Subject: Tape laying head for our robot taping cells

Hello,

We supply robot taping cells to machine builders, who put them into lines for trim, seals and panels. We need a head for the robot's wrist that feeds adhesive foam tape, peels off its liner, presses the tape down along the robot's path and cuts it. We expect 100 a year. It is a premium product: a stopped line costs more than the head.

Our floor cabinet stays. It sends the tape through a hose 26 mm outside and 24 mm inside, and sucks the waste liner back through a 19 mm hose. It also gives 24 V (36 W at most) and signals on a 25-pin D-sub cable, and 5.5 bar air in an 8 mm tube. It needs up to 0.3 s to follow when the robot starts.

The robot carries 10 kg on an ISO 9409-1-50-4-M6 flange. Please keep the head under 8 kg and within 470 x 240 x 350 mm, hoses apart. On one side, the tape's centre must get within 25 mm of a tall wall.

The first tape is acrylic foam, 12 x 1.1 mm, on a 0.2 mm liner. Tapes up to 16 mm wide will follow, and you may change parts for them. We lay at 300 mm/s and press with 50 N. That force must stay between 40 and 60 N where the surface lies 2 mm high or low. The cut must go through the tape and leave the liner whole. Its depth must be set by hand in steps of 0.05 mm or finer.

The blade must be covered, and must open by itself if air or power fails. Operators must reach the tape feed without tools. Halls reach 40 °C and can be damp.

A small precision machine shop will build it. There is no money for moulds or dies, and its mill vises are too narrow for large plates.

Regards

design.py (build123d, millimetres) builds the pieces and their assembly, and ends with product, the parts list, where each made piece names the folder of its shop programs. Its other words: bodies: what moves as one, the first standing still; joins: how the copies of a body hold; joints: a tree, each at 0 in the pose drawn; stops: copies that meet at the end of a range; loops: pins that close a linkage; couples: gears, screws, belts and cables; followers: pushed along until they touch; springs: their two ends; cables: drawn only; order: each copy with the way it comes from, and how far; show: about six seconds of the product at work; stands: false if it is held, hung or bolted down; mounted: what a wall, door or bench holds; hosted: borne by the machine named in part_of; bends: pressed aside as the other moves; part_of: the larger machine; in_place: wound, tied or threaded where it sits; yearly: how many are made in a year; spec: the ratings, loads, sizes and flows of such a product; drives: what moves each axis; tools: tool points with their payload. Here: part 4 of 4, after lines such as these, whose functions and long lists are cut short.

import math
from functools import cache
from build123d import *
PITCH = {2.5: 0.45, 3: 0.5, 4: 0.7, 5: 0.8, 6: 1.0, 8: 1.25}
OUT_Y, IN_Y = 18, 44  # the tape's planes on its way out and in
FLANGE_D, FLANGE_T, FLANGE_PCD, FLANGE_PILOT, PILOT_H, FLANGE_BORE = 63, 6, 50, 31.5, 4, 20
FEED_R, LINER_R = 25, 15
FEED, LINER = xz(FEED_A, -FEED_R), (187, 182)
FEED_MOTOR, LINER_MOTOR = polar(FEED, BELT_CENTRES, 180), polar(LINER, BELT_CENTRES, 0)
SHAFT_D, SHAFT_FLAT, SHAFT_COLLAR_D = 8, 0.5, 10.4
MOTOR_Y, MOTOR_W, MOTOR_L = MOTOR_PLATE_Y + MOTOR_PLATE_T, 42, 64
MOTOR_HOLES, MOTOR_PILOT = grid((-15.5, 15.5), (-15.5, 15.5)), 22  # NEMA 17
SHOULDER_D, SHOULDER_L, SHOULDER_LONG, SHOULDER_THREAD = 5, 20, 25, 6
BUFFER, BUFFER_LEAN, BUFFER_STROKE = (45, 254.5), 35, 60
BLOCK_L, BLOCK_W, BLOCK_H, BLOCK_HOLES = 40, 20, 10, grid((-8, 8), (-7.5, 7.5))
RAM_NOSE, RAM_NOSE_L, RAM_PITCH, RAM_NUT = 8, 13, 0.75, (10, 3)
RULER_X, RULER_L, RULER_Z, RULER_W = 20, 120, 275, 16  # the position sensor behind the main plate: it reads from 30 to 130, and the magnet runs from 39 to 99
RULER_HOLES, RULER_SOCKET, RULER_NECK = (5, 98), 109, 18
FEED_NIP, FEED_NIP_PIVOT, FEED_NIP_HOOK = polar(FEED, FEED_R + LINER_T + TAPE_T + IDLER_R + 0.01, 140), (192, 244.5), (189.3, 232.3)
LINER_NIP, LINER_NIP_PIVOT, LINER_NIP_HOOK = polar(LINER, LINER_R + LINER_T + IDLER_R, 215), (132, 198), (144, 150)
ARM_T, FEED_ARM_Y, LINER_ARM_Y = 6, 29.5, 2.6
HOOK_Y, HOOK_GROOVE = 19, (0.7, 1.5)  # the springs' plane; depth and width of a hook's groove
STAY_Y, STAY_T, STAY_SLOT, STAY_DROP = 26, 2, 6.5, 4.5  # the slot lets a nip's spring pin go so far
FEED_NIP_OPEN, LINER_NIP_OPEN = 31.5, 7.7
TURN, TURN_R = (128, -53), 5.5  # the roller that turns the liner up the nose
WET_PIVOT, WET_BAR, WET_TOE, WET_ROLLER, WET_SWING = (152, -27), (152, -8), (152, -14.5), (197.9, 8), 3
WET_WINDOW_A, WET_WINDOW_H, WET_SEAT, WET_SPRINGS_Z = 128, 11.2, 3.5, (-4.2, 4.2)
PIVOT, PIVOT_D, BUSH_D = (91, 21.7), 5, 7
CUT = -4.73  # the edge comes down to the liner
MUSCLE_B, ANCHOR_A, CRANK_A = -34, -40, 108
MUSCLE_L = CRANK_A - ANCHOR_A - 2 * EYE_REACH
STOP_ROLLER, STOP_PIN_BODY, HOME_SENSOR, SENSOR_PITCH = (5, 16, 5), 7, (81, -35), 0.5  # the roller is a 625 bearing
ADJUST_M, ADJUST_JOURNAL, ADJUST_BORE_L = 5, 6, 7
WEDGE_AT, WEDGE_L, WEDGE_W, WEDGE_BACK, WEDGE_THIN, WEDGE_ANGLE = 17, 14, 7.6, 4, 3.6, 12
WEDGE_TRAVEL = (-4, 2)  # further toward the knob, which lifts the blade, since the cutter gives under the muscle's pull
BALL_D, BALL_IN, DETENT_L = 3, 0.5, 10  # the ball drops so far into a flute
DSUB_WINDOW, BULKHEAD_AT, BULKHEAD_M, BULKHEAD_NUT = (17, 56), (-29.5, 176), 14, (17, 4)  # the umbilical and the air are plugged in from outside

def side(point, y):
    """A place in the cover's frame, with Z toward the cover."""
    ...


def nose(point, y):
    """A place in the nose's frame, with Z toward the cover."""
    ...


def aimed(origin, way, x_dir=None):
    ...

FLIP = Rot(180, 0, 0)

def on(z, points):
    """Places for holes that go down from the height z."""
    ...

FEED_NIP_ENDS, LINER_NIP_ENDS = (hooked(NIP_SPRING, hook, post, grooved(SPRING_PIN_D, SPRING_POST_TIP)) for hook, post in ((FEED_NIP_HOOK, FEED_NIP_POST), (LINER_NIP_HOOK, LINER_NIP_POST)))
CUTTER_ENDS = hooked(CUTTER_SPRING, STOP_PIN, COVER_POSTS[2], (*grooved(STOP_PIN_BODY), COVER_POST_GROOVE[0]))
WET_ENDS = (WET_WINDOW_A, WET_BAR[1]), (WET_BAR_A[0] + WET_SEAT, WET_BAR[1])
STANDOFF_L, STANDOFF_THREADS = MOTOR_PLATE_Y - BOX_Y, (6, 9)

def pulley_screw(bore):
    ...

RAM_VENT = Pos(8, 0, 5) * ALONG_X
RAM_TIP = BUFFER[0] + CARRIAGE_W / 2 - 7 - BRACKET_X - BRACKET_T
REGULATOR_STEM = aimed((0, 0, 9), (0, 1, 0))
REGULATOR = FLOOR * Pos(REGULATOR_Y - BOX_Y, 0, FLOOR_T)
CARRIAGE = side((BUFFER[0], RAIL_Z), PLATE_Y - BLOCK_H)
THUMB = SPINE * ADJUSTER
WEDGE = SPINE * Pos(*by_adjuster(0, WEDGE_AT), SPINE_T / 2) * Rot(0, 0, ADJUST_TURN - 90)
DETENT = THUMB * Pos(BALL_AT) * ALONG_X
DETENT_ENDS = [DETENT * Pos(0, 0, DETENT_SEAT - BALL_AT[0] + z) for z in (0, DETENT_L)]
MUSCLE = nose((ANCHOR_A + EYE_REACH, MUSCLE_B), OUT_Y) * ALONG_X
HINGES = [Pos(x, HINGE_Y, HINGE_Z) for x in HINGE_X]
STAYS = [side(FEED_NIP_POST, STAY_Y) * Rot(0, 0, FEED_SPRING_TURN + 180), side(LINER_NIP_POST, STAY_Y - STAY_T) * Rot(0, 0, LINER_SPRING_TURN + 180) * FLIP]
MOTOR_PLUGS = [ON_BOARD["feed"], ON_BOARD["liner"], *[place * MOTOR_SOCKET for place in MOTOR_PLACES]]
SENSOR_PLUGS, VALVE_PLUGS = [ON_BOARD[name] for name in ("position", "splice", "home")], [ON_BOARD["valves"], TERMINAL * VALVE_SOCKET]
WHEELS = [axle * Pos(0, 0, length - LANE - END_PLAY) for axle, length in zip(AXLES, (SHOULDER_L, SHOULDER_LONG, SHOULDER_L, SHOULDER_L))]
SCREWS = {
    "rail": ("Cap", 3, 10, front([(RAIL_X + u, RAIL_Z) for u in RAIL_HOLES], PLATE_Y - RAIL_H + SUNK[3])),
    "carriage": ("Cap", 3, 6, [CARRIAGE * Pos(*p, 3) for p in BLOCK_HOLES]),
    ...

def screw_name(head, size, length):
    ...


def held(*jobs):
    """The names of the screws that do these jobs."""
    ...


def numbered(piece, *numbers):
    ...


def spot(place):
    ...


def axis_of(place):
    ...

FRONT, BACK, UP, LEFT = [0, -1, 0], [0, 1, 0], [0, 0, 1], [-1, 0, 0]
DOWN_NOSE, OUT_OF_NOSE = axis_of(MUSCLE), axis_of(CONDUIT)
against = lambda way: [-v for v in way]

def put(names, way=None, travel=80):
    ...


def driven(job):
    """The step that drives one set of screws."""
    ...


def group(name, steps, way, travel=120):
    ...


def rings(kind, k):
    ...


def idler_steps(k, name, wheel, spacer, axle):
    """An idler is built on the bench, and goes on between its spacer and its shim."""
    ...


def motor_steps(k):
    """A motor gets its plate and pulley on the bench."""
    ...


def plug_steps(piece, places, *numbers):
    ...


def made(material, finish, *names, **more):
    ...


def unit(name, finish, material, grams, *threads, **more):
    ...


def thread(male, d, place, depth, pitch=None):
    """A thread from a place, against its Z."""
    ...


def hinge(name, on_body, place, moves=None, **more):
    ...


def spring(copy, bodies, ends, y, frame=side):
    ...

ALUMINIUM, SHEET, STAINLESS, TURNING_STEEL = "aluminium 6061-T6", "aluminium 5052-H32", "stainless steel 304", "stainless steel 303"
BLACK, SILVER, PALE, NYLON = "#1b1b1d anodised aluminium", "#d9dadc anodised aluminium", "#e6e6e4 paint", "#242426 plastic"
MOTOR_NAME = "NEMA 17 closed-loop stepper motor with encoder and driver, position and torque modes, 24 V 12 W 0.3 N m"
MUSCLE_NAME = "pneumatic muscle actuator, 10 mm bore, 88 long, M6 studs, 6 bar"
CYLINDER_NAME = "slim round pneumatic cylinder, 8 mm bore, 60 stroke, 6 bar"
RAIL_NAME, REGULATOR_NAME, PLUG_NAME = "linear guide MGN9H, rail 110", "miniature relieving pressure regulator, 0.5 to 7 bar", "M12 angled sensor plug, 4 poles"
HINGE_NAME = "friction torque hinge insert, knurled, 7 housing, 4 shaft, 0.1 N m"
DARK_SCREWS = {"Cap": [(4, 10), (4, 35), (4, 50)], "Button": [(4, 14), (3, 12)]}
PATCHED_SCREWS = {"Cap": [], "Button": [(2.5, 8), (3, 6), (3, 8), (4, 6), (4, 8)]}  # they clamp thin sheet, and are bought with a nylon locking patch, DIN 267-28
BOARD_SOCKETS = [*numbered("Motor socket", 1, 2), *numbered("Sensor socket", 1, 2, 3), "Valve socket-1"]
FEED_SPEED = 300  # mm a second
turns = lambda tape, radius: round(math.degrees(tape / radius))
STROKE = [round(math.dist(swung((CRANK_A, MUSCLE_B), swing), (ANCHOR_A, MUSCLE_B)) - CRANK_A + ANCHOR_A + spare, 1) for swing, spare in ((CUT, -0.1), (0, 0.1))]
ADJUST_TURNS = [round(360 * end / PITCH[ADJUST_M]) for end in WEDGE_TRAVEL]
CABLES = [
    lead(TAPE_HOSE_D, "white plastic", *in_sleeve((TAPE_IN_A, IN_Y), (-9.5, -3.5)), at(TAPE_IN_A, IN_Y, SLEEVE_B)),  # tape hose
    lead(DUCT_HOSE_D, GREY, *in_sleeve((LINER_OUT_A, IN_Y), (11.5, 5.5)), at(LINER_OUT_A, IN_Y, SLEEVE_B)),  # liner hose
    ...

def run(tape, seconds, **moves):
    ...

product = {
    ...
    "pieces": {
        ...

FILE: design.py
        **made("PA6", NYLON, "Buffer pulley", "Inlet idler", "Nip core", "Turn roller"),
        **made(TURNING_STEEL, NYLON, "Wet-out roller"), **made("silicone", "black rubber", "Nip tyre"),  # these two touch the adhesive
        **made("PA12", NYLON, "Hinge arm", "Hinge base left", "Hinge base right", "Corner duct", "Tape guide", "Knob index", "Shroud", "Collar", "Clamp front", "Clamp back"),
        **made("PA12", "#8c8e90 plastic", "Liner guide"),
        **made(STAINLESS, "stainless steel", "Nip spring", "Cutter spring", "Knob spring", "Detent spring"), **made("spring steel", "steel", "Wet-out spring"),
        **made("FR4", "green", "Junction board"),
        **{screw_name(head, size, length): {"bought": f"{'ISO4762' if head == 'Cap' else 'ISO7380'} M{size}x{length}" + " with thread lock patch" * ((size, length) in PATCHED_SCREWS[head]),
                                            "finish": "blackened steel" if (size, length) in DARK_SCREWS[head] else "stainless steel"}
           | ({"hosted": True} if job == "robot" else {}) for job, (head, size, length, _) in SCREWS.items()},
        "Set screw": {"bought": "ISO4026 M3x5"}, "Nut M4": {"bought": "ISO4032 M4"}, "Sensor nut": {"bought": "ISO4035 M5x0.5"}, "Rod nut": {"bought": "ISO4035 M4"},
        "Washer": {"bought": "ISO7089 M4"}, "Stop washer": {"bought": "ISO7089 M3"}, "Clip": {"bought": "DIN6799 5"}, "Pivot clip": {"bought": "DIN6799 4"}, "Stay clip": {"bought": "DIN6799 3.2"},
        "Flange dowel": {"bought": "ISO2338 6x22"}, "Adapter dowel": {"bought": "ISO2338 4x16"}, "Frame dowel": {"bought": "ISO2338 4x12"}, "Nose dowel": {"bought": "ISO2338 4x40"}, "Tip dowel": {"bought": "ISO2338 3x16"},
        "Cheek dowel": {"bought": "ISO2338 3x22"}, "Crank dowel": {"bought": "ISO2338 3x22"}, "Anvil dowel": {"bought": "ISO2338 3x10"}, "Detent ball": {"bought": "BALL 3"},
        "Stop roller": {"bought": "BEARING 625"},
        "Pivot pin": unit("hardened and ground hinge pin 5 x 21, with head and clip groove", "steel", "bearing steel 100Cr6", 4),
        "Hinge pin": unit(HINGE_NAME, "steel", "steel", 3), "Hinge barrel": unit(HINGE_NAME, "zinc steel", "steel", 3),
        "Cylinder nut": unit("nose nut M8 x 0.75, 10 across flats", "zinc steel", "steel", 0.8, thread(False, RAM_NOSE, Pos(0, 0, RAM_NUT[1]), RAM_NUT[1], RAM_PITCH)),
        "Standoff": unit("hexagon standoff M4 x 20, male and female", "zinc steel", "steel", 6, thread(True, 4, Pos(), STANDOFF_THREADS[0]), thread(False, 4, Pos(0, 0, STANDOFF_L), STANDOFF_THREADS[1])),
        "Insert M3": {"bought": "INSERT M3x4"}, "Insert M4": {"bought": "INSERT M4x6"}, "Magnet": {"bought": "MAGNET 6x3"}, "Carriage magnet": {"bought": "MAGNET 6x10"},
        "Spindle inner ring": {"bought": "BEARING 688"}, "Spindle outer ring": {"bought": "BEARING 688"}, "Idler inner ring": {"bought": "BEARING 685"}, "Idler outer ring": {"bought": "BEARING 685"},
        "Roller inner ring": {"bought": "BEARING 683"}, "Roller outer ring": {"bought": "BEARING 683"},
        "Axle": unit("shoulder screw 5 x 20, M4 x 6", "blackened steel", "steel", 5, thread(True, 4, Pos(), SHOULDER_THREAD)),
        "Inlet axle": unit("shoulder screw 5 x 25, M4 x 6", "blackened steel", "steel", 6, thread(True, 4, Pos(), SHOULDER_THREAD)),
        "Wet-out bush": unit("wrapped plain bush ISO 3547, 6 x 8 x 8, PTFE-lined", "zinc steel", "steel", 1.2),
        "Axle shim": unit("shim ring 5 x 7 x 0.5", "stainless steel", "stainless steel", 0.07),
        "Motor": unit(MOTOR_NAME, "black paint", "steel", 430, *[thread(False, 3, place, 5) for place in on(0, MOTOR_HOLES)]),
        "Motor shaft": unit(MOTOR_NAME, "steel", "steel", 70),
        "Spindle pulley": unit("timing pulley GT2, 40 teeth, bore 8", "aluminium", "aluminium", 16, thread(False, 3, pulley_screw(SHAFT_D), 4.5)),
        "Motor pulley": unit("timing pulley GT2, 20 teeth, bore 5", "aluminium", "aluminium", 6, thread(False, 3, pulley_screw(5), 4.5)),
        "Belt": unit("timing belt GT2, 140 long, 6 wide", "black rubber", "rubber", 2),
        "Rail": unit(RAIL_NAME, "steel", "steel", 42),
        "Rail block": unit(RAIL_NAME, "steel", "steel", 26, *[thread(False, 3, place, 4) for place in on(BLOCK_H, BLOCK_HOLES)]),
        "Cylinder": unit(CYLINDER_NAME, "stainless steel", "stainless steel", 32, thread(True, RAM_NOSE, Pos(), RAM_NOSE_L, RAM_PITCH), thread(False, 3, RAM_VENT, 3.5)),
        "Cylinder rod": unit(CYLINDER_NAME, "stainless steel", "stainless steel", 12, thread(True, 4, Pos(0, 0, RAM_TIP + 10), 10)),
        "Vent throttle": unit("pneumatic restrictor M3, fixed orifice 0.25 mm, with filter", "#d8d6c4 nickel", "brass", 0.6, thread(True, 3, Pos(), 3)),
        "Muscle": unit(MUSCLE_NAME, "#2b2b2b plastic", "aluminium", 45, thread(True, 6, Pos(), 8)),
        "Muscle end": unit(MUSCLE_NAME, "aluminium", "aluminium", 18, thread(True, 6, Pos(0, 0, MUSCLE_L + 8), 8)),
        "Valve terminal": unit("valve terminal, two 3/2 solenoid valves 24 V 1 W, 8 mm push-in supply", "#9a9ea2 plastic", "aluminium", 220),
        "Flow control": unit("one-way flow control elbow, meter-in, plug-in stem and push-in for 4 mm tube, 10 bar", "#9a9ea2 plastic", "PA6", 8),
        "Air inlet": unit("push-in bulkhead elbow for 8 mm tube, M14 x 1", "#d8d6c4 nickel", "brass", 35, thread(True, BULKHEAD_M, Pos(), 14, 1)),
        "Inlet nut": unit("bulkhead nut M14 x 1", "#d8d6c4 nickel", "brass", 3, thread(False, BULKHEAD_M, Pos(0, 0, BULKHEAD_NUT[1]), BULKHEAD_NUT[1], 1)),
        "Regulator": unit(REGULATOR_NAME, "aluminium", "aluminium", 25), "Regulator knob": unit(REGULATOR_NAME, "#2a9fd8 plastic", "acetal (POM)", 3),
        "Position sensor": unit("magnetic position sensor, IO-Link, 24 V 30 mA, range 100", "black plastic", "aluminium", 75, thread(True, 12, aimed((RULER_SOCKET, RULER_NECK, -RULER_W / 2), (0, 1, 0)), 7, 1)),
        "Angled plug": unit(PLUG_NAME, "black plastic", "PA6", 12), "Plug nut": unit(PLUG_NAME, "#d8d6c4 nickel", "brass", 5, thread(False, 12, Pos(0, 0, 5), 5, 1)),
        "Splice sensor": unit("optical contrast sensor, 24 V PNP 25 mA", "#1f4f9a plastic", "ABS", 20),
        "Home sensor": unit("inductive proximity sensor M5, 24 V PNP 10 mA", "stainless steel", "stainless steel", 2, thread(True, 5, Pos(0, 0, 14), 14, SENSOR_PITCH)),
        "Umbilical socket": unit("D-sub 25 connector, upright, for boards", "steel", "steel", 12),
        "Umbilical plug": unit("D-sub 25 plug with side-entry hood", "#55585c plastic", "ABS", 45),
        **{f"{use} {part}": unit(f"JST {series} {part}, {poles} poles", "white plastic", "PA6", round(0.1 * poles, 1))
           for use, series, poles in (("Motor", "XH", 6), ("Sensor", "XH", 3), ("Valve", "PH", 3)) for part in ("socket", "plug")},
        "Grommet": unit("split cable grommet 5 x 8", "black rubber", "rubber", 0.4),
        "Sleeve": unit("woven conduit sleeve, 70 mm", "#1a1a1c fabric", "fabric", 110),
        "Tape": unit("acrylic foam tape 12 x 1.1 on its liner", "#8d8b88 rubber", "foam", 10, prop=True),
    },
    "bodies": {
        "frame": [],
        "cover": ["Main cover-1", *numbered("Hinge arm", 1, 2), *numbered("Hinge barrel", 1, 2), *numbered("Nut M4", 1, 2), *numbered("Strike", 1, 2), *held("hinge arms", "strikes")],
        "buffer": ["Rail block-1", "Carriage-1", "Cylinder rod-1", "Rod nut-1", "Carriage magnet-1", "Axle-1", "Idler spacer-1", "Bearing sleeve-1", "Axle shim-1", *numbered("Idler inner ring", 1, 2), *held("carriage")],
        "buffer pulley": ["Buffer pulley-1", *numbered("Idler outer ring", 1, 2)],
        "inlet idler": ["Inlet idler-1", *numbered("Idler outer ring", 3, 4)],
        "feed": ["Drive shaft-1", "Feed roller-1", "Shaft spacer-1", "Spindle pulley-1", *numbered("Set screw", 1, 3), *numbered("Spindle inner ring", 1, 2)],
        "liner": ["Drive shaft-2", "Liner roller-1", "Shaft spacer-2", "Spindle pulley-2", *numbered("Set screw", 2, 4), *numbered("Spindle inner ring", 3, 4)],
        "feed rotor": ["Motor shaft-1", "Motor pulley-1", "Set screw-5"],
        "liner rotor": ["Motor shaft-2", "Motor pulley-2", "Set screw-6"],
        "feed nip": ["Feed nip arm-1", "Nip bush-1", "Spring pin-1", "Axle-2", "Idler spacer-2", "Bearing sleeve-3", "Axle shim-3", *numbered("Idler inner ring", 5, 6)],
        "liner nip": ["Liner nip arm-1", "Nip bush-2", "Spring pin-2", "Axle-3", "Idler spacer-3", "Bearing sleeve-4", "Axle shim-4", *numbered("Idler inner ring", 7, 8)],
        "feed nip roller": ["Nip core-1", "Nip tyre-1", *numbered("Idler outer ring", 5, 6)],
        "liner nip roller": ["Nip core-2", "Nip tyre-2", *numbered("Idler outer ring", 7, 8)],
        "feed stay": ["Nip stay-1"], "liner stay": ["Nip stay-2"], "turn roller": ["Turn roller-1"],
        "cutter": ["Cutter lever-1", "Lever bush-1", "Blade-1", "Blade clamp-1", *numbered("Crank", 1, 2), *numbered("Crank dowel", 1, 2), "Stop pin-1", "Idler spacer-4", "Stop roller-1", "Stop washer-1", "Cross pin-1",
                   *held("blade", "back crank", "front crank", "stop roller")],
        "muscle": ["Muscle-1", "Muscle eye-1"],
        "muscle end": ["Muscle end-1", "Muscle eye-2"],
        "adjuster": ["Adjuster-1"], "wedge": ["Stop wedge-1"], "detent": ["Detent ball-1"], "regulator knob": ["Regulator knob-1"],
        "wet-out": [*numbered("Wet-out arm", 1, 2), "Wet-out bar-1", "Cross pin-2", "Roller axle-1", *numbered("Roller inner ring", 1, 2), *held("back wet-out", "front wet-out")],
        "wet-out roller": ["Wet-out roller-1", *numbered("Roller outer ring", 1, 2)],
    },
    "joins": [
        *[[a, b, "press"] for a, b in [
            ("Flange dowel-1", "Wrist adapter-1"), ("Adapter dowel-1", "Main plate-1"), ("Adapter dowel-2", "Back plate-1"), ("Hinge pin-1", "Hinge base left-1"), ("Hinge pin-2", "Hinge base right-1"),
            ("Hinge barrel-1", "Hinge arm-1"), ("Hinge barrel-2", "Hinge arm-2"), *[(f"Frame dowel-{k}", "Top plate-1") for k in (1, 2, 3, 4)],
            ("Nose dowel-1", "Main plate-1"), ("Nose dowel-2", "Main plate-1"), ("Tip dowel-1", "Tip block-1"), ("Tip dowel-2", "Tip block-1"), ("Anchor pin-1", "Nose spine-1"),
            ("Cheek dowel-1", "Tip block-1"), ("Cheek dowel-2", "Tip block-1"), ("Crank dowel-1", "Cutter lever-1"), ("Crank dowel-2", "Cutter lever-1"), ("Lever bush-1", "Cutter lever-1"),
            ("Wet-out bush-1", "Tip block-1"), ("Wet-out bush-2", "Tip block-1"), ("Roller axle-1", "Wet-out arm-1"), ("Roller axle-1", "Wet-out arm-2"),
            ("Anvil dowel-1", "Tip block-1"), ("Anvil dowel-2", "Tip block-1"), ("Roller outer ring-1", "Wet-out roller-1"), ("Roller outer ring-2", "Wet-out roller-1"),
            ("Nip bush-1", "Feed nip arm-1"), ("Nip bush-2", "Liner nip arm-1"), ("Spring pin-1", "Feed nip arm-1"), ("Spring pin-2", "Liner nip arm-1"), ("Nip tyre-1", "Nip core-1"), ("Nip tyre-2", "Nip core-2"),
            *[(f"Insert M3-{k}", "Collar-1") for k in (1, 2, 3, 4)], ("Insert M4-1", "Collar-1"),  # knurled, and melted in
            *[(f"Spindle outer ring-{k + 1}", f"Spindle housing-{k // 2 + 1}") for k in range(4)],
            *[(f"Idler outer ring-{k + 1}", ("Buffer pulley-1", "Inlet idler-1", "Nip core-1", "Nip core-2")[k // 2]) for k in range(8)]]],
        *[[a, b, "glue"] for a, b in [("Magnet-1", "Catch post-1"), ("Magnet-2", "Catch post-2"), ("Carriage magnet-1", "Carriage-1")]],
        *[[f"Spindle inner ring-{k + 1}", f"Drive shaft-{k // 2 + 1}", "glue"] for k in range(4)], *[[f"Roller inner ring-{k}", "Roller axle-1", "glue"] for k in (1, 2)],  # retaining compound
        *[[a, b, "snap"] for a, b in [("Clip-1", "Anchor pin-1"), ("Pivot clip-1", "Pivot pin-1"), ("Stay clip-1", "Spring post-1"), ("Stay clip-2", "Spring post-2")]],
        *[[socket, "Junction board-1", "solder"] for socket in ["Umbilical socket-1", *BOARD_SOCKETS]],
        *[[socket.replace("socket", "plug"), socket, "press"] for socket in BOARD_SOCKETS],
        ["Motor plug-3", "Motor-1", "press"], ["Motor plug-4", "Motor-2", "press"], ["Valve plug-2", "Valve terminal-1", "press"],
        ["Flow control-1", "Valve terminal-1", "press"],  # gripped by the port's collet
        ["Umbilical plug-1", "Umbilical socket-1", "press"],  # plugged in, and held by its two jack screws
    ],
    "joints": [
        hinge("feed", "frame", side(FEED, OUT_Y) * FLIP), hinge("liner", "frame", side(LINER, OUT_Y) * FLIP),
        hinge("feed rotor", "frame", side(FEED_MOTOR, MOTOR_Y) * FLIP), hinge("liner rotor", "frame", side(LINER_MOTOR, MOTOR_Y) * FLIP),
        {"name": "buffer", "type": "slide", "on": "frame", "moves": "buffer", "at": spot(CARRIAGE), "axis": [1, 0, 0], "range": [0, BUFFER_STROKE]},
        hinge("buffer pulley", "buffer", WHEELS[0] * FLIP), hinge("inlet idler", "frame", WHEELS[1] * FLIP),
        hinge("feed nip", "frame", side(FEED_NIP_PIVOT, FEED_ARM_Y + ARM_T / 2), range=[0, FEED_NIP_OPEN]), hinge("feed nip roller", "feed nip", WHEELS[2]),
        hinge("liner nip", "frame", side(LINER_NIP_PIVOT, LINER_ARM_Y + ARM_T / 2) * FLIP, range=[0, LINER_NIP_OPEN]), hinge("liner nip roller", "liner nip", WHEELS[3] * FLIP),
        hinge("feed stay", "frame", STAYS[0] * Pos(0, 0, STAY_T / 2), range=[-2.5, 2.5]), hinge("liner stay", "frame", STAYS[1] * Pos(0, 0, STAY_T / 2), range=[-6.5, 0.5]),
        hinge("turn roller", "frame", nose(TURN, OUT_Y) * FLIP),
        hinge("cutter", "frame", nose(PIVOT, OUT_Y), range=[CUT, 0]),
        hinge("muscle", "frame", nose((ANCHOR_A, MUSCLE_B), OUT_Y), range=[-1, 2]),
        # The muscle shortens by a twentieth
        {"name": "muscle stroke", "type": "slide", "on": "muscle", "moves": "muscle end", "at": spot(MUSCLE * Pos(0, 0, MUSCLE_L - 10)), "axis": DOWN_NOSE, "range": STROKE},
        hinge("adjuster", "frame", THUMB, range=ADJUST_TURNS, holds_by=["Detent ball-1", "Adjuster-1"]),
        {"name": "wedge", "type": "slide", "on": "frame", "moves": "wedge", "at": spot(WEDGE * Pos(0, WEDGE_L / 2)), "axis": against(axis_of(THUMB)), "range": list(WEDGE_TRAVEL)},
        {"name": "detent", "type": "slide", "on": "frame", "moves": "detent", "at": spot(DETENT), "axis": axis_of(DETENT), "range": [0, BALL_IN + 0.1]},
        hinge("wet-out", "frame", nose(WET_PIVOT, OUT_Y), range=[-WET_SWING, WET_SWING], holds_by="load"), hinge("wet-out roller", "wet-out", nose(WET_ROLLER, OUT_Y)),
        hinge("regulator knob", "frame", REGULATOR * REGULATOR_STEM * Pos(0, 0, 15), holds_by=["Regulator knob-1", "Regulator-1"]),  # some ten turns from end to end
        hinge("cover", "frame", HINGES[0] * Rot(0, -90, 0), range=[0, 120], holds_by=["Hinge barrel-1", "Hinge pin-1"]),
    ],
    "loops": [{"between": ["muscle end", "cutter"], "at": spot(nose((CRANK_A, MUSCLE_B), OUT_Y)), "axis": FRONT}],
    "couples": [{"follows": f"{name} rotor", "drive": name, "between": [f"Motor pulley-{k}", f"Spindle pulley-{k}"], "belt": f"Belt-{k}"} for k, name in ((1, "feed"), (2, "liner"))]
               + [{"follows": "wedge", "drive": "adjuster", "ratio": PITCH[ADJUST_M] / 360, "between": ["Stop wedge-1", "Adjuster-1"]}],
    # A stay that has dropped locks its nip open, until a finger lifts it.
    "followers": [{"joint": "detent", "between": ["Detent ball-1", "Adjuster-1"], "toward": -1},
                  *[{"joint": f"{name} stay", "between": [f"Nip stay-{k}", f"Spring pin-{k}"], "toward": -1} for k, name in ((1, "feed"), (2, "liner"))]],
    "stops": [{"joint": "cutter", "at": CUT, "between": ["Stop roller-1", "Stop wedge-1"]}, {"joint": "cutter", "at": 0, "between": ["Stop roller-1", "Nose spine-1"]},
              {"joint": "wedge", "at": WEDGE_TRAVEL[0], "between": ["Stop wedge-1", "Adjuster-1"]}, {"joint": "wedge", "at": WEDGE_TRAVEL[1], "between": ["Stop wedge-1", "Nose spine-1"]},
              *[{"joint": "wet-out", "at": end, "between": ["Wet-out bar-1", "Tip block-1"]} for end in (-WET_SWING, WET_SWING)],
              {"joint": "feed nip", "at": FEED_NIP_OPEN, "between": ["Spring pin-1", "Nip stay-1"]}, {"joint": "liner nip", "at": LINER_NIP_OPEN, "between": ["Spring pin-2", "Nip stay-2"]},
              {"joint": "cover", "at": 0, "between": ["Strike-1", "Magnet-1"]}, {"joint": "buffer", "at": 0, "between": ["Cylinder rod-1", "Cylinder-1"]},
              {"joint": "buffer", "at": BUFFER_STROKE, "between": ["Cylinder rod-1", "Cylinder-1"]}],
    "bends": [["Tape-1", "Buffer pulley-1"], ["Tape-1", "Nip tyre-1"], ["Tape-1", "Wet-out roller-1"]],
    "springs": [spring("Nip spring-1", ("feed nip", "frame"), FEED_NIP_ENDS, HOOK_Y), spring("Nip spring-2", ("liner nip", "frame"), LINER_NIP_ENDS, HOOK_Y),
                spring("Cutter spring-1", ("cutter", "frame"), CUTTER_ENDS, OUT_Y, nose), *[spring(f"Wet-out spring-{k}", ("frame", "wet-out"), WET_ENDS, OUT_Y - z, nose) for k, z in enumerate(WET_SPRINGS_Z, 1)],
                {"copy": "Knob spring-1", "from": ["frame", spot(THUMB * Pos(0, 0, -ADJUST_BORE_L))], "to": ["wedge", spot(WEDGE)]},
                {"copy": "Detent spring-1", "from": ["detent", spot(DETENT_ENDS[0])], "to": ["frame", spot(DETENT_ENDS[1])]}],
    "drives": [
        {"joint": "feed", "by": ["Motor-1", "Motor shaft-1"], "rated": 0.55, "peak": 0.57, "speed": turns(FEED_SPEED, FEED_R)},
        {"joint": "liner", "by": ["Motor-2", "Motor shaft-2"], "rated": 0.38, "peak": 0.57, "speed": turns(FEED_SPEED, LINER_R)},  # 12 W give no more at this speed
        {"joint": "buffer", "by": ["Cylinder-1", "Cylinder rod-1"], "rated": 10, "peak": 27, "speed": FEED_SPEED},
        {"joint": "cutter", "by": ["Muscle-1", "Muscle end-1"], "rated": 12, "peak": 20, "speed": 100},  # the muscle only pulls, to cut; the cutter's spring opens it
    ],
    "tools": [{"on": "Wet-out roller-1", "at": spot(nose(WET_ROLLER, OUT_Y)), "payload_kg": 0}],
    "cables": CABLES,
    "order": [
        put("Main plate-1"), put(numbered("Nose dowel", 1, 2), FRONT, 45),
        put(numbered("Spindle housing", 1, 2), FRONT), driven("spindles"),
        *[put(rings("Spindle", k), way, 30) for k, way in ((1, BACK), (2, FRONT), (3, BACK), (4, FRONT))],
        put(numbered("Drive shaft", 1, 2), FRONT, 90), put(numbered("Shaft spacer", 1, 2), BACK, 30), put(numbered("Spindle pulley", 1, 2), BACK, 30), put(numbered("Set screw", 3, 4), UP, 12),
        *idler_steps(1, "inlet idler", ["Inlet idler-1"], "Inlet spacer-1", "Inlet axle-1"),
        *group("top plate", [put("Top plate-1"), put(numbered("Frame dowel", 1, 2), FRONT, 15), put(numbered("Frame dowel", 3, 4), BACK, 15)], BACK), driven("top plate"), put("Floor plate-1", BACK), driven("floor plate"),
        put("Liner roller-1", FRONT, 40), put("Set screw-2", UP, 12),
        put("Rail-1", FRONT), driven("rail"), put("Rail block-1", LEFT, 70),
        *group("carriage", [put("Carriage-1"), put("Carriage magnet-1", BACK, 10)], FRONT), driven("carriage"),
        {"group": "cylinder", "steps": [put("Cylinder bracket-1"), put(["Cylinder-1", "Cylinder rod-1"], [1, 0, 0], 110), put("Cylinder nut-1", LEFT, 90), put("Rod nut-1", LEFT, 15), put("Vent throttle-1", BACK, 10)]}, {"put": ["@cylinder"], "path": [[8, 0, 0], [0, -60, 0]]}, driven("bracket"),
        *idler_steps(0, "buffer pulley", ["Buffer pulley-1"], "Idler spacer-1", "Axle-1"),
        put("Splice sensor-1", FRONT), driven("splice sensor"),
        put([*numbered("Catch post", 1, 2), *numbered("Spring post", 1, 2), "Feed nip post-1", "Liner nip post-1"], FRONT), driven("posts"), put(numbered("Magnet", 1, 2), FRONT, 10),
        *group("feed nip", [put("Feed nip arm-1"), put(["Nip bush-1", "Spring pin-1"], FRONT, 30), *idler_steps(2, "feed nip roller", ["Nip core-1", "Nip tyre-1"], "Idler spacer-2", "Axle-2")], FRONT),
        put("Washer-1", FRONT), driven("feed nip"), put(numbered("Nip stay", 1, 2), FRONT, 30), put(numbered("Stay clip", 1, 2), against(UP), 10),
        *group("liner nip", [put("Liner nip arm-1"), put(["Nip bush-2", "Spring pin-2"], BACK, 30), *idler_steps(3, "liner nip roller", ["Nip core-2", "Nip tyre-2"], "Idler spacer-3", "Axle-3")], FRONT),
        put("Washer-2", FRONT), driven("liner nip"), put("Nip spring-1", FRONT, 30), put("Nip spring-2", [0, 0, -1], 30),
        put("Feed roller-1", FRONT, 40), put("Set screw-1", UP, 12),
        put("Nose block-1", FRONT),

        *group("nose", [
            put("Nose spine-1"), put("Anchor pin-1", FRONT, 20), put("Home sensor-1", BACK, 20), put("Sensor nut-1", BACK, 20),
            put("Stop wedge-1", FRONT, 15), put("Knob spring-1", FRONT, 15), put("Adjuster-1", axis_of(THUMB), 50),
            *group("knob index", [put("Knob index-1"), put("Detent spring-1", BACK, 20), put("Detent ball-1", BACK, 15)], FRONT), driven("knob index"), put("Liner guide-1", BACK, 50), driven("liner guide"),
            *group("tip", [
                put("Tip block-1"), put("Wet-out bush-1", BACK, 15), put("Wet-out bush-2", FRONT, 15), put(numbered("Tip dowel", 1, 2), BACK, 25), put(numbered("Anvil dowel", 1, 2), DOWN_NOSE, 15), put("Anvil-1", DOWN_NOSE, 20),
                put("Side guide-1", BACK), driven("back guide"), put("Side guide-2", FRONT), driven("front guide"),
                put("Cheek-1", BACK), put(numbered("Cheek dowel", 1, 2), FRONT, 25), driven("back cheek"), put("Cheek-2", FRONT), driven("front cheek"),
                *group("lever", [put("Cutter lever-1"), put(["Lever bush-1", *numbered("Crank dowel", 1, 2)], FRONT, 30), put("Blade-1", DOWN_NOSE, 20), put("Blade clamp-1", DOWN_NOSE, 20), driven("blade")], OUT_OF_NOSE),
                put("Pivot pin-1", BACK, 30), put("Pivot clip-1", against(DOWN_NOSE), 15),
                *group("wet-out bar", [put("Wet-out bar-1"), put(numbered("Wet-out spring", 1, 2), against(DOWN_NOSE), 20)], FRONT),
                put("Cross pin-2", FRONT, 30), put("Wet-out arm-1", BACK), driven("back wet-out"),
                *group("wet-out roller", [put("Wet-out roller-1"), put(rings("Roller", 1), BACK, 10), put("Roller axle-1", FRONT, 30), put(rings("Roller", 2), FRONT, 10)], FRONT),
                put("Wet-out arm-2", FRONT), driven("front wet-out"),
                put("Crank-1", BACK), put("Cross pin-1", FRONT, 30), driven("back crank"),
                put("Stop pin-1", FRONT, 40), put("Idler spacer-4", BACK, 15), put("Stop roller-1", BACK, 15), put("Stop washer-1", BACK, 15), driven("stop roller"),
                *group("muscle", [put(["Muscle-1", "Muscle end-1"]), put("Muscle eye-1", against(DOWN_NOSE), 20), put("Muscle eye-2", DOWN_NOSE, 20)], FRONT),
                put("Crank-2", FRONT), driven("front crank")], FRONT),
            driven("tip"), put("Clip-1", against(DOWN_NOSE), 20), put("Turn roller-1", FRONT, 40), put("Axle-4", FRONT, 40),
            put(numbered("Cover post", 1, 2, 3), FRONT), driven("cover posts"), put("Cutter spring-1", against(OUT_OF_NOSE), 40)], FRONT),
        driven("nose"), put("Tape guide-1", OUT_OF_NOSE, 40), driven("tape guide"),
        put("Corner duct-1", FRONT, 120), driven("duct"),
        *group("inlet", [put("Collar-1"), put(numbered("Insert M3", 1, 2, 3, 4), against(OUT_OF_NOSE), 12), put("Insert M4-1", FRONT, 12), put("Inlet plate-1", against(OUT_OF_NOSE), 30), driven("collar")], OUT_OF_NOSE), driven("inlet"),
        put(numbered("Standoff", *range(1, 7)), BACK, 30), *motor_steps(1), *motor_steps(2),
        {"put": numbered("Belt", 1, 2), "in_place": "wound"}, driven("motor plates"),  # each belt is slipped over its pulleys with the motor slid in
        put("Top strip-1", UP), driven("strip"),
        put(["Regulator-1", "Regulator knob-1"], DOWN_NOSE, 30), driven("regulator"),
        *plug_steps("Motor plug", MOTOR_PLUGS, 3, 4),
        *group("back plate", [put("Back plate-1"), put("Valve terminal-1", FRONT), driven("valves"), put("Flow control-1", FRONT, 12), *plug_steps("Valve plug", VALVE_PLUGS, 2)], BACK), driven("back plate top"), driven("back plate floor"),
        *group("end plate", [
            put("End plate-1"), put("Air inlet-1", OUT_OF_NOSE, 30), put("Inlet nut-1", against(OUT_OF_NOSE), 30),
            *group("board", [put("Junction board-1"), put("Umbilical socket-1", OUT_OF_NOSE, 20), put(BOARD_SOCKETS, against(OUT_OF_NOSE), 15), put(numbered("Board spacer", 1, 2, 3, 4), OUT_OF_NOSE, 20), driven("board")], against(OUT_OF_NOSE)),
            driven("board spacers"), *plug_steps("Motor plug", MOTOR_PLUGS, 1, 2), *plug_steps("Sensor plug", SENSOR_PLUGS, 1, 2, 3), *plug_steps("Valve plug", VALVE_PLUGS, 1)], OUT_OF_NOSE),
        driven("end plate"), *group("housing cover", [put("Housing cover-1"), put("Grommet-1", LEFT, 10)], BACK, 150), driven("housing side"), driven("housing foot"),
        put("Position sensor-1", BACK), driven("position sensor"), put(["Angled plug-1", "Plug nut-1"], UP, 30),
        put("Sleeve-1", OUT_OF_NOSE, 30), put("Clamp front-1", FRONT), driven("clamp middle"),
        *group("clamp", [put("Clamp back-1"), put(numbered("Nut M4", 3, 4), BACK, 12)], BACK, 60), driven("clamp"), put("Umbilical plug-1", OUT_OF_NOSE, 20),
        {"put": ["Tape-1"], "in_place": "threaded"},
        put("Shroud-1", OUT_OF_NOSE, 100), driven("shroud front"), driven("shroud back"), put("Nose cover-1", FRONT), driven("nose cover"), driven("nose cover and guide"),
        put(["Hinge base left-1", "Hinge base right-1"], UP), driven("hinge bases"),
        *group("cover", [put("Main cover-1"), *[step for k in (1, 2) for step in group(f"hinge arm {k}", [put(f"Hinge arm-{k}"), put(f"Nut M4-{k}", UP, 15)], BACK)], driven("hinge arms"),
                         put(numbered("Strike", 1, 2), BACK), driven("strikes")], FRONT),
        put(["Hinge pin-1", "Hinge barrel-1"], LEFT, 40), put(["Hinge pin-2", "Hinge barrel-2"], [1, 0, 0], 40), put(numbered("Adapter dowel", 1, 2), UP, 20),
        *group("mount", [put("Adapter plate-1"), put("Wrist adapter-1", UP, 20), put("Flange dowel-1", UP, 25), driven("wrist adapter"), driven("robot")], UP), driven("adapter"),
    ],
    "show": [{"move": {"cover": 110, "wet-out": -WET_SWING}, "seconds": 1}, run(120, 1, buffer=45, wet_out=2), run(420, 1.4, buffer=12, wet_out=0), run(480, 0.6, buffer=0),
             {"move": {"cutter": CUT}, "seconds": 0.4}, {"move": {"cutter": 0}, "seconds": 0.4}, run(600, 0.7, buffer=30), {"move": {"buffer": 0, "cover": 0}, "seconds": 1}],
    "spec": {"grams": 7200, "volts": 24, "watts": 36, "mates": [["Wrist adapter-1", f"PCD {FLANGE_PCD}"]],
             "loads": [{"on": "Wet-out roller-1", "newtons": 50, "way": UP}, {"joint": "cutter", "newton_metres": 12}, {"joint": "feed", "newton_metres": 0.55}]},
}
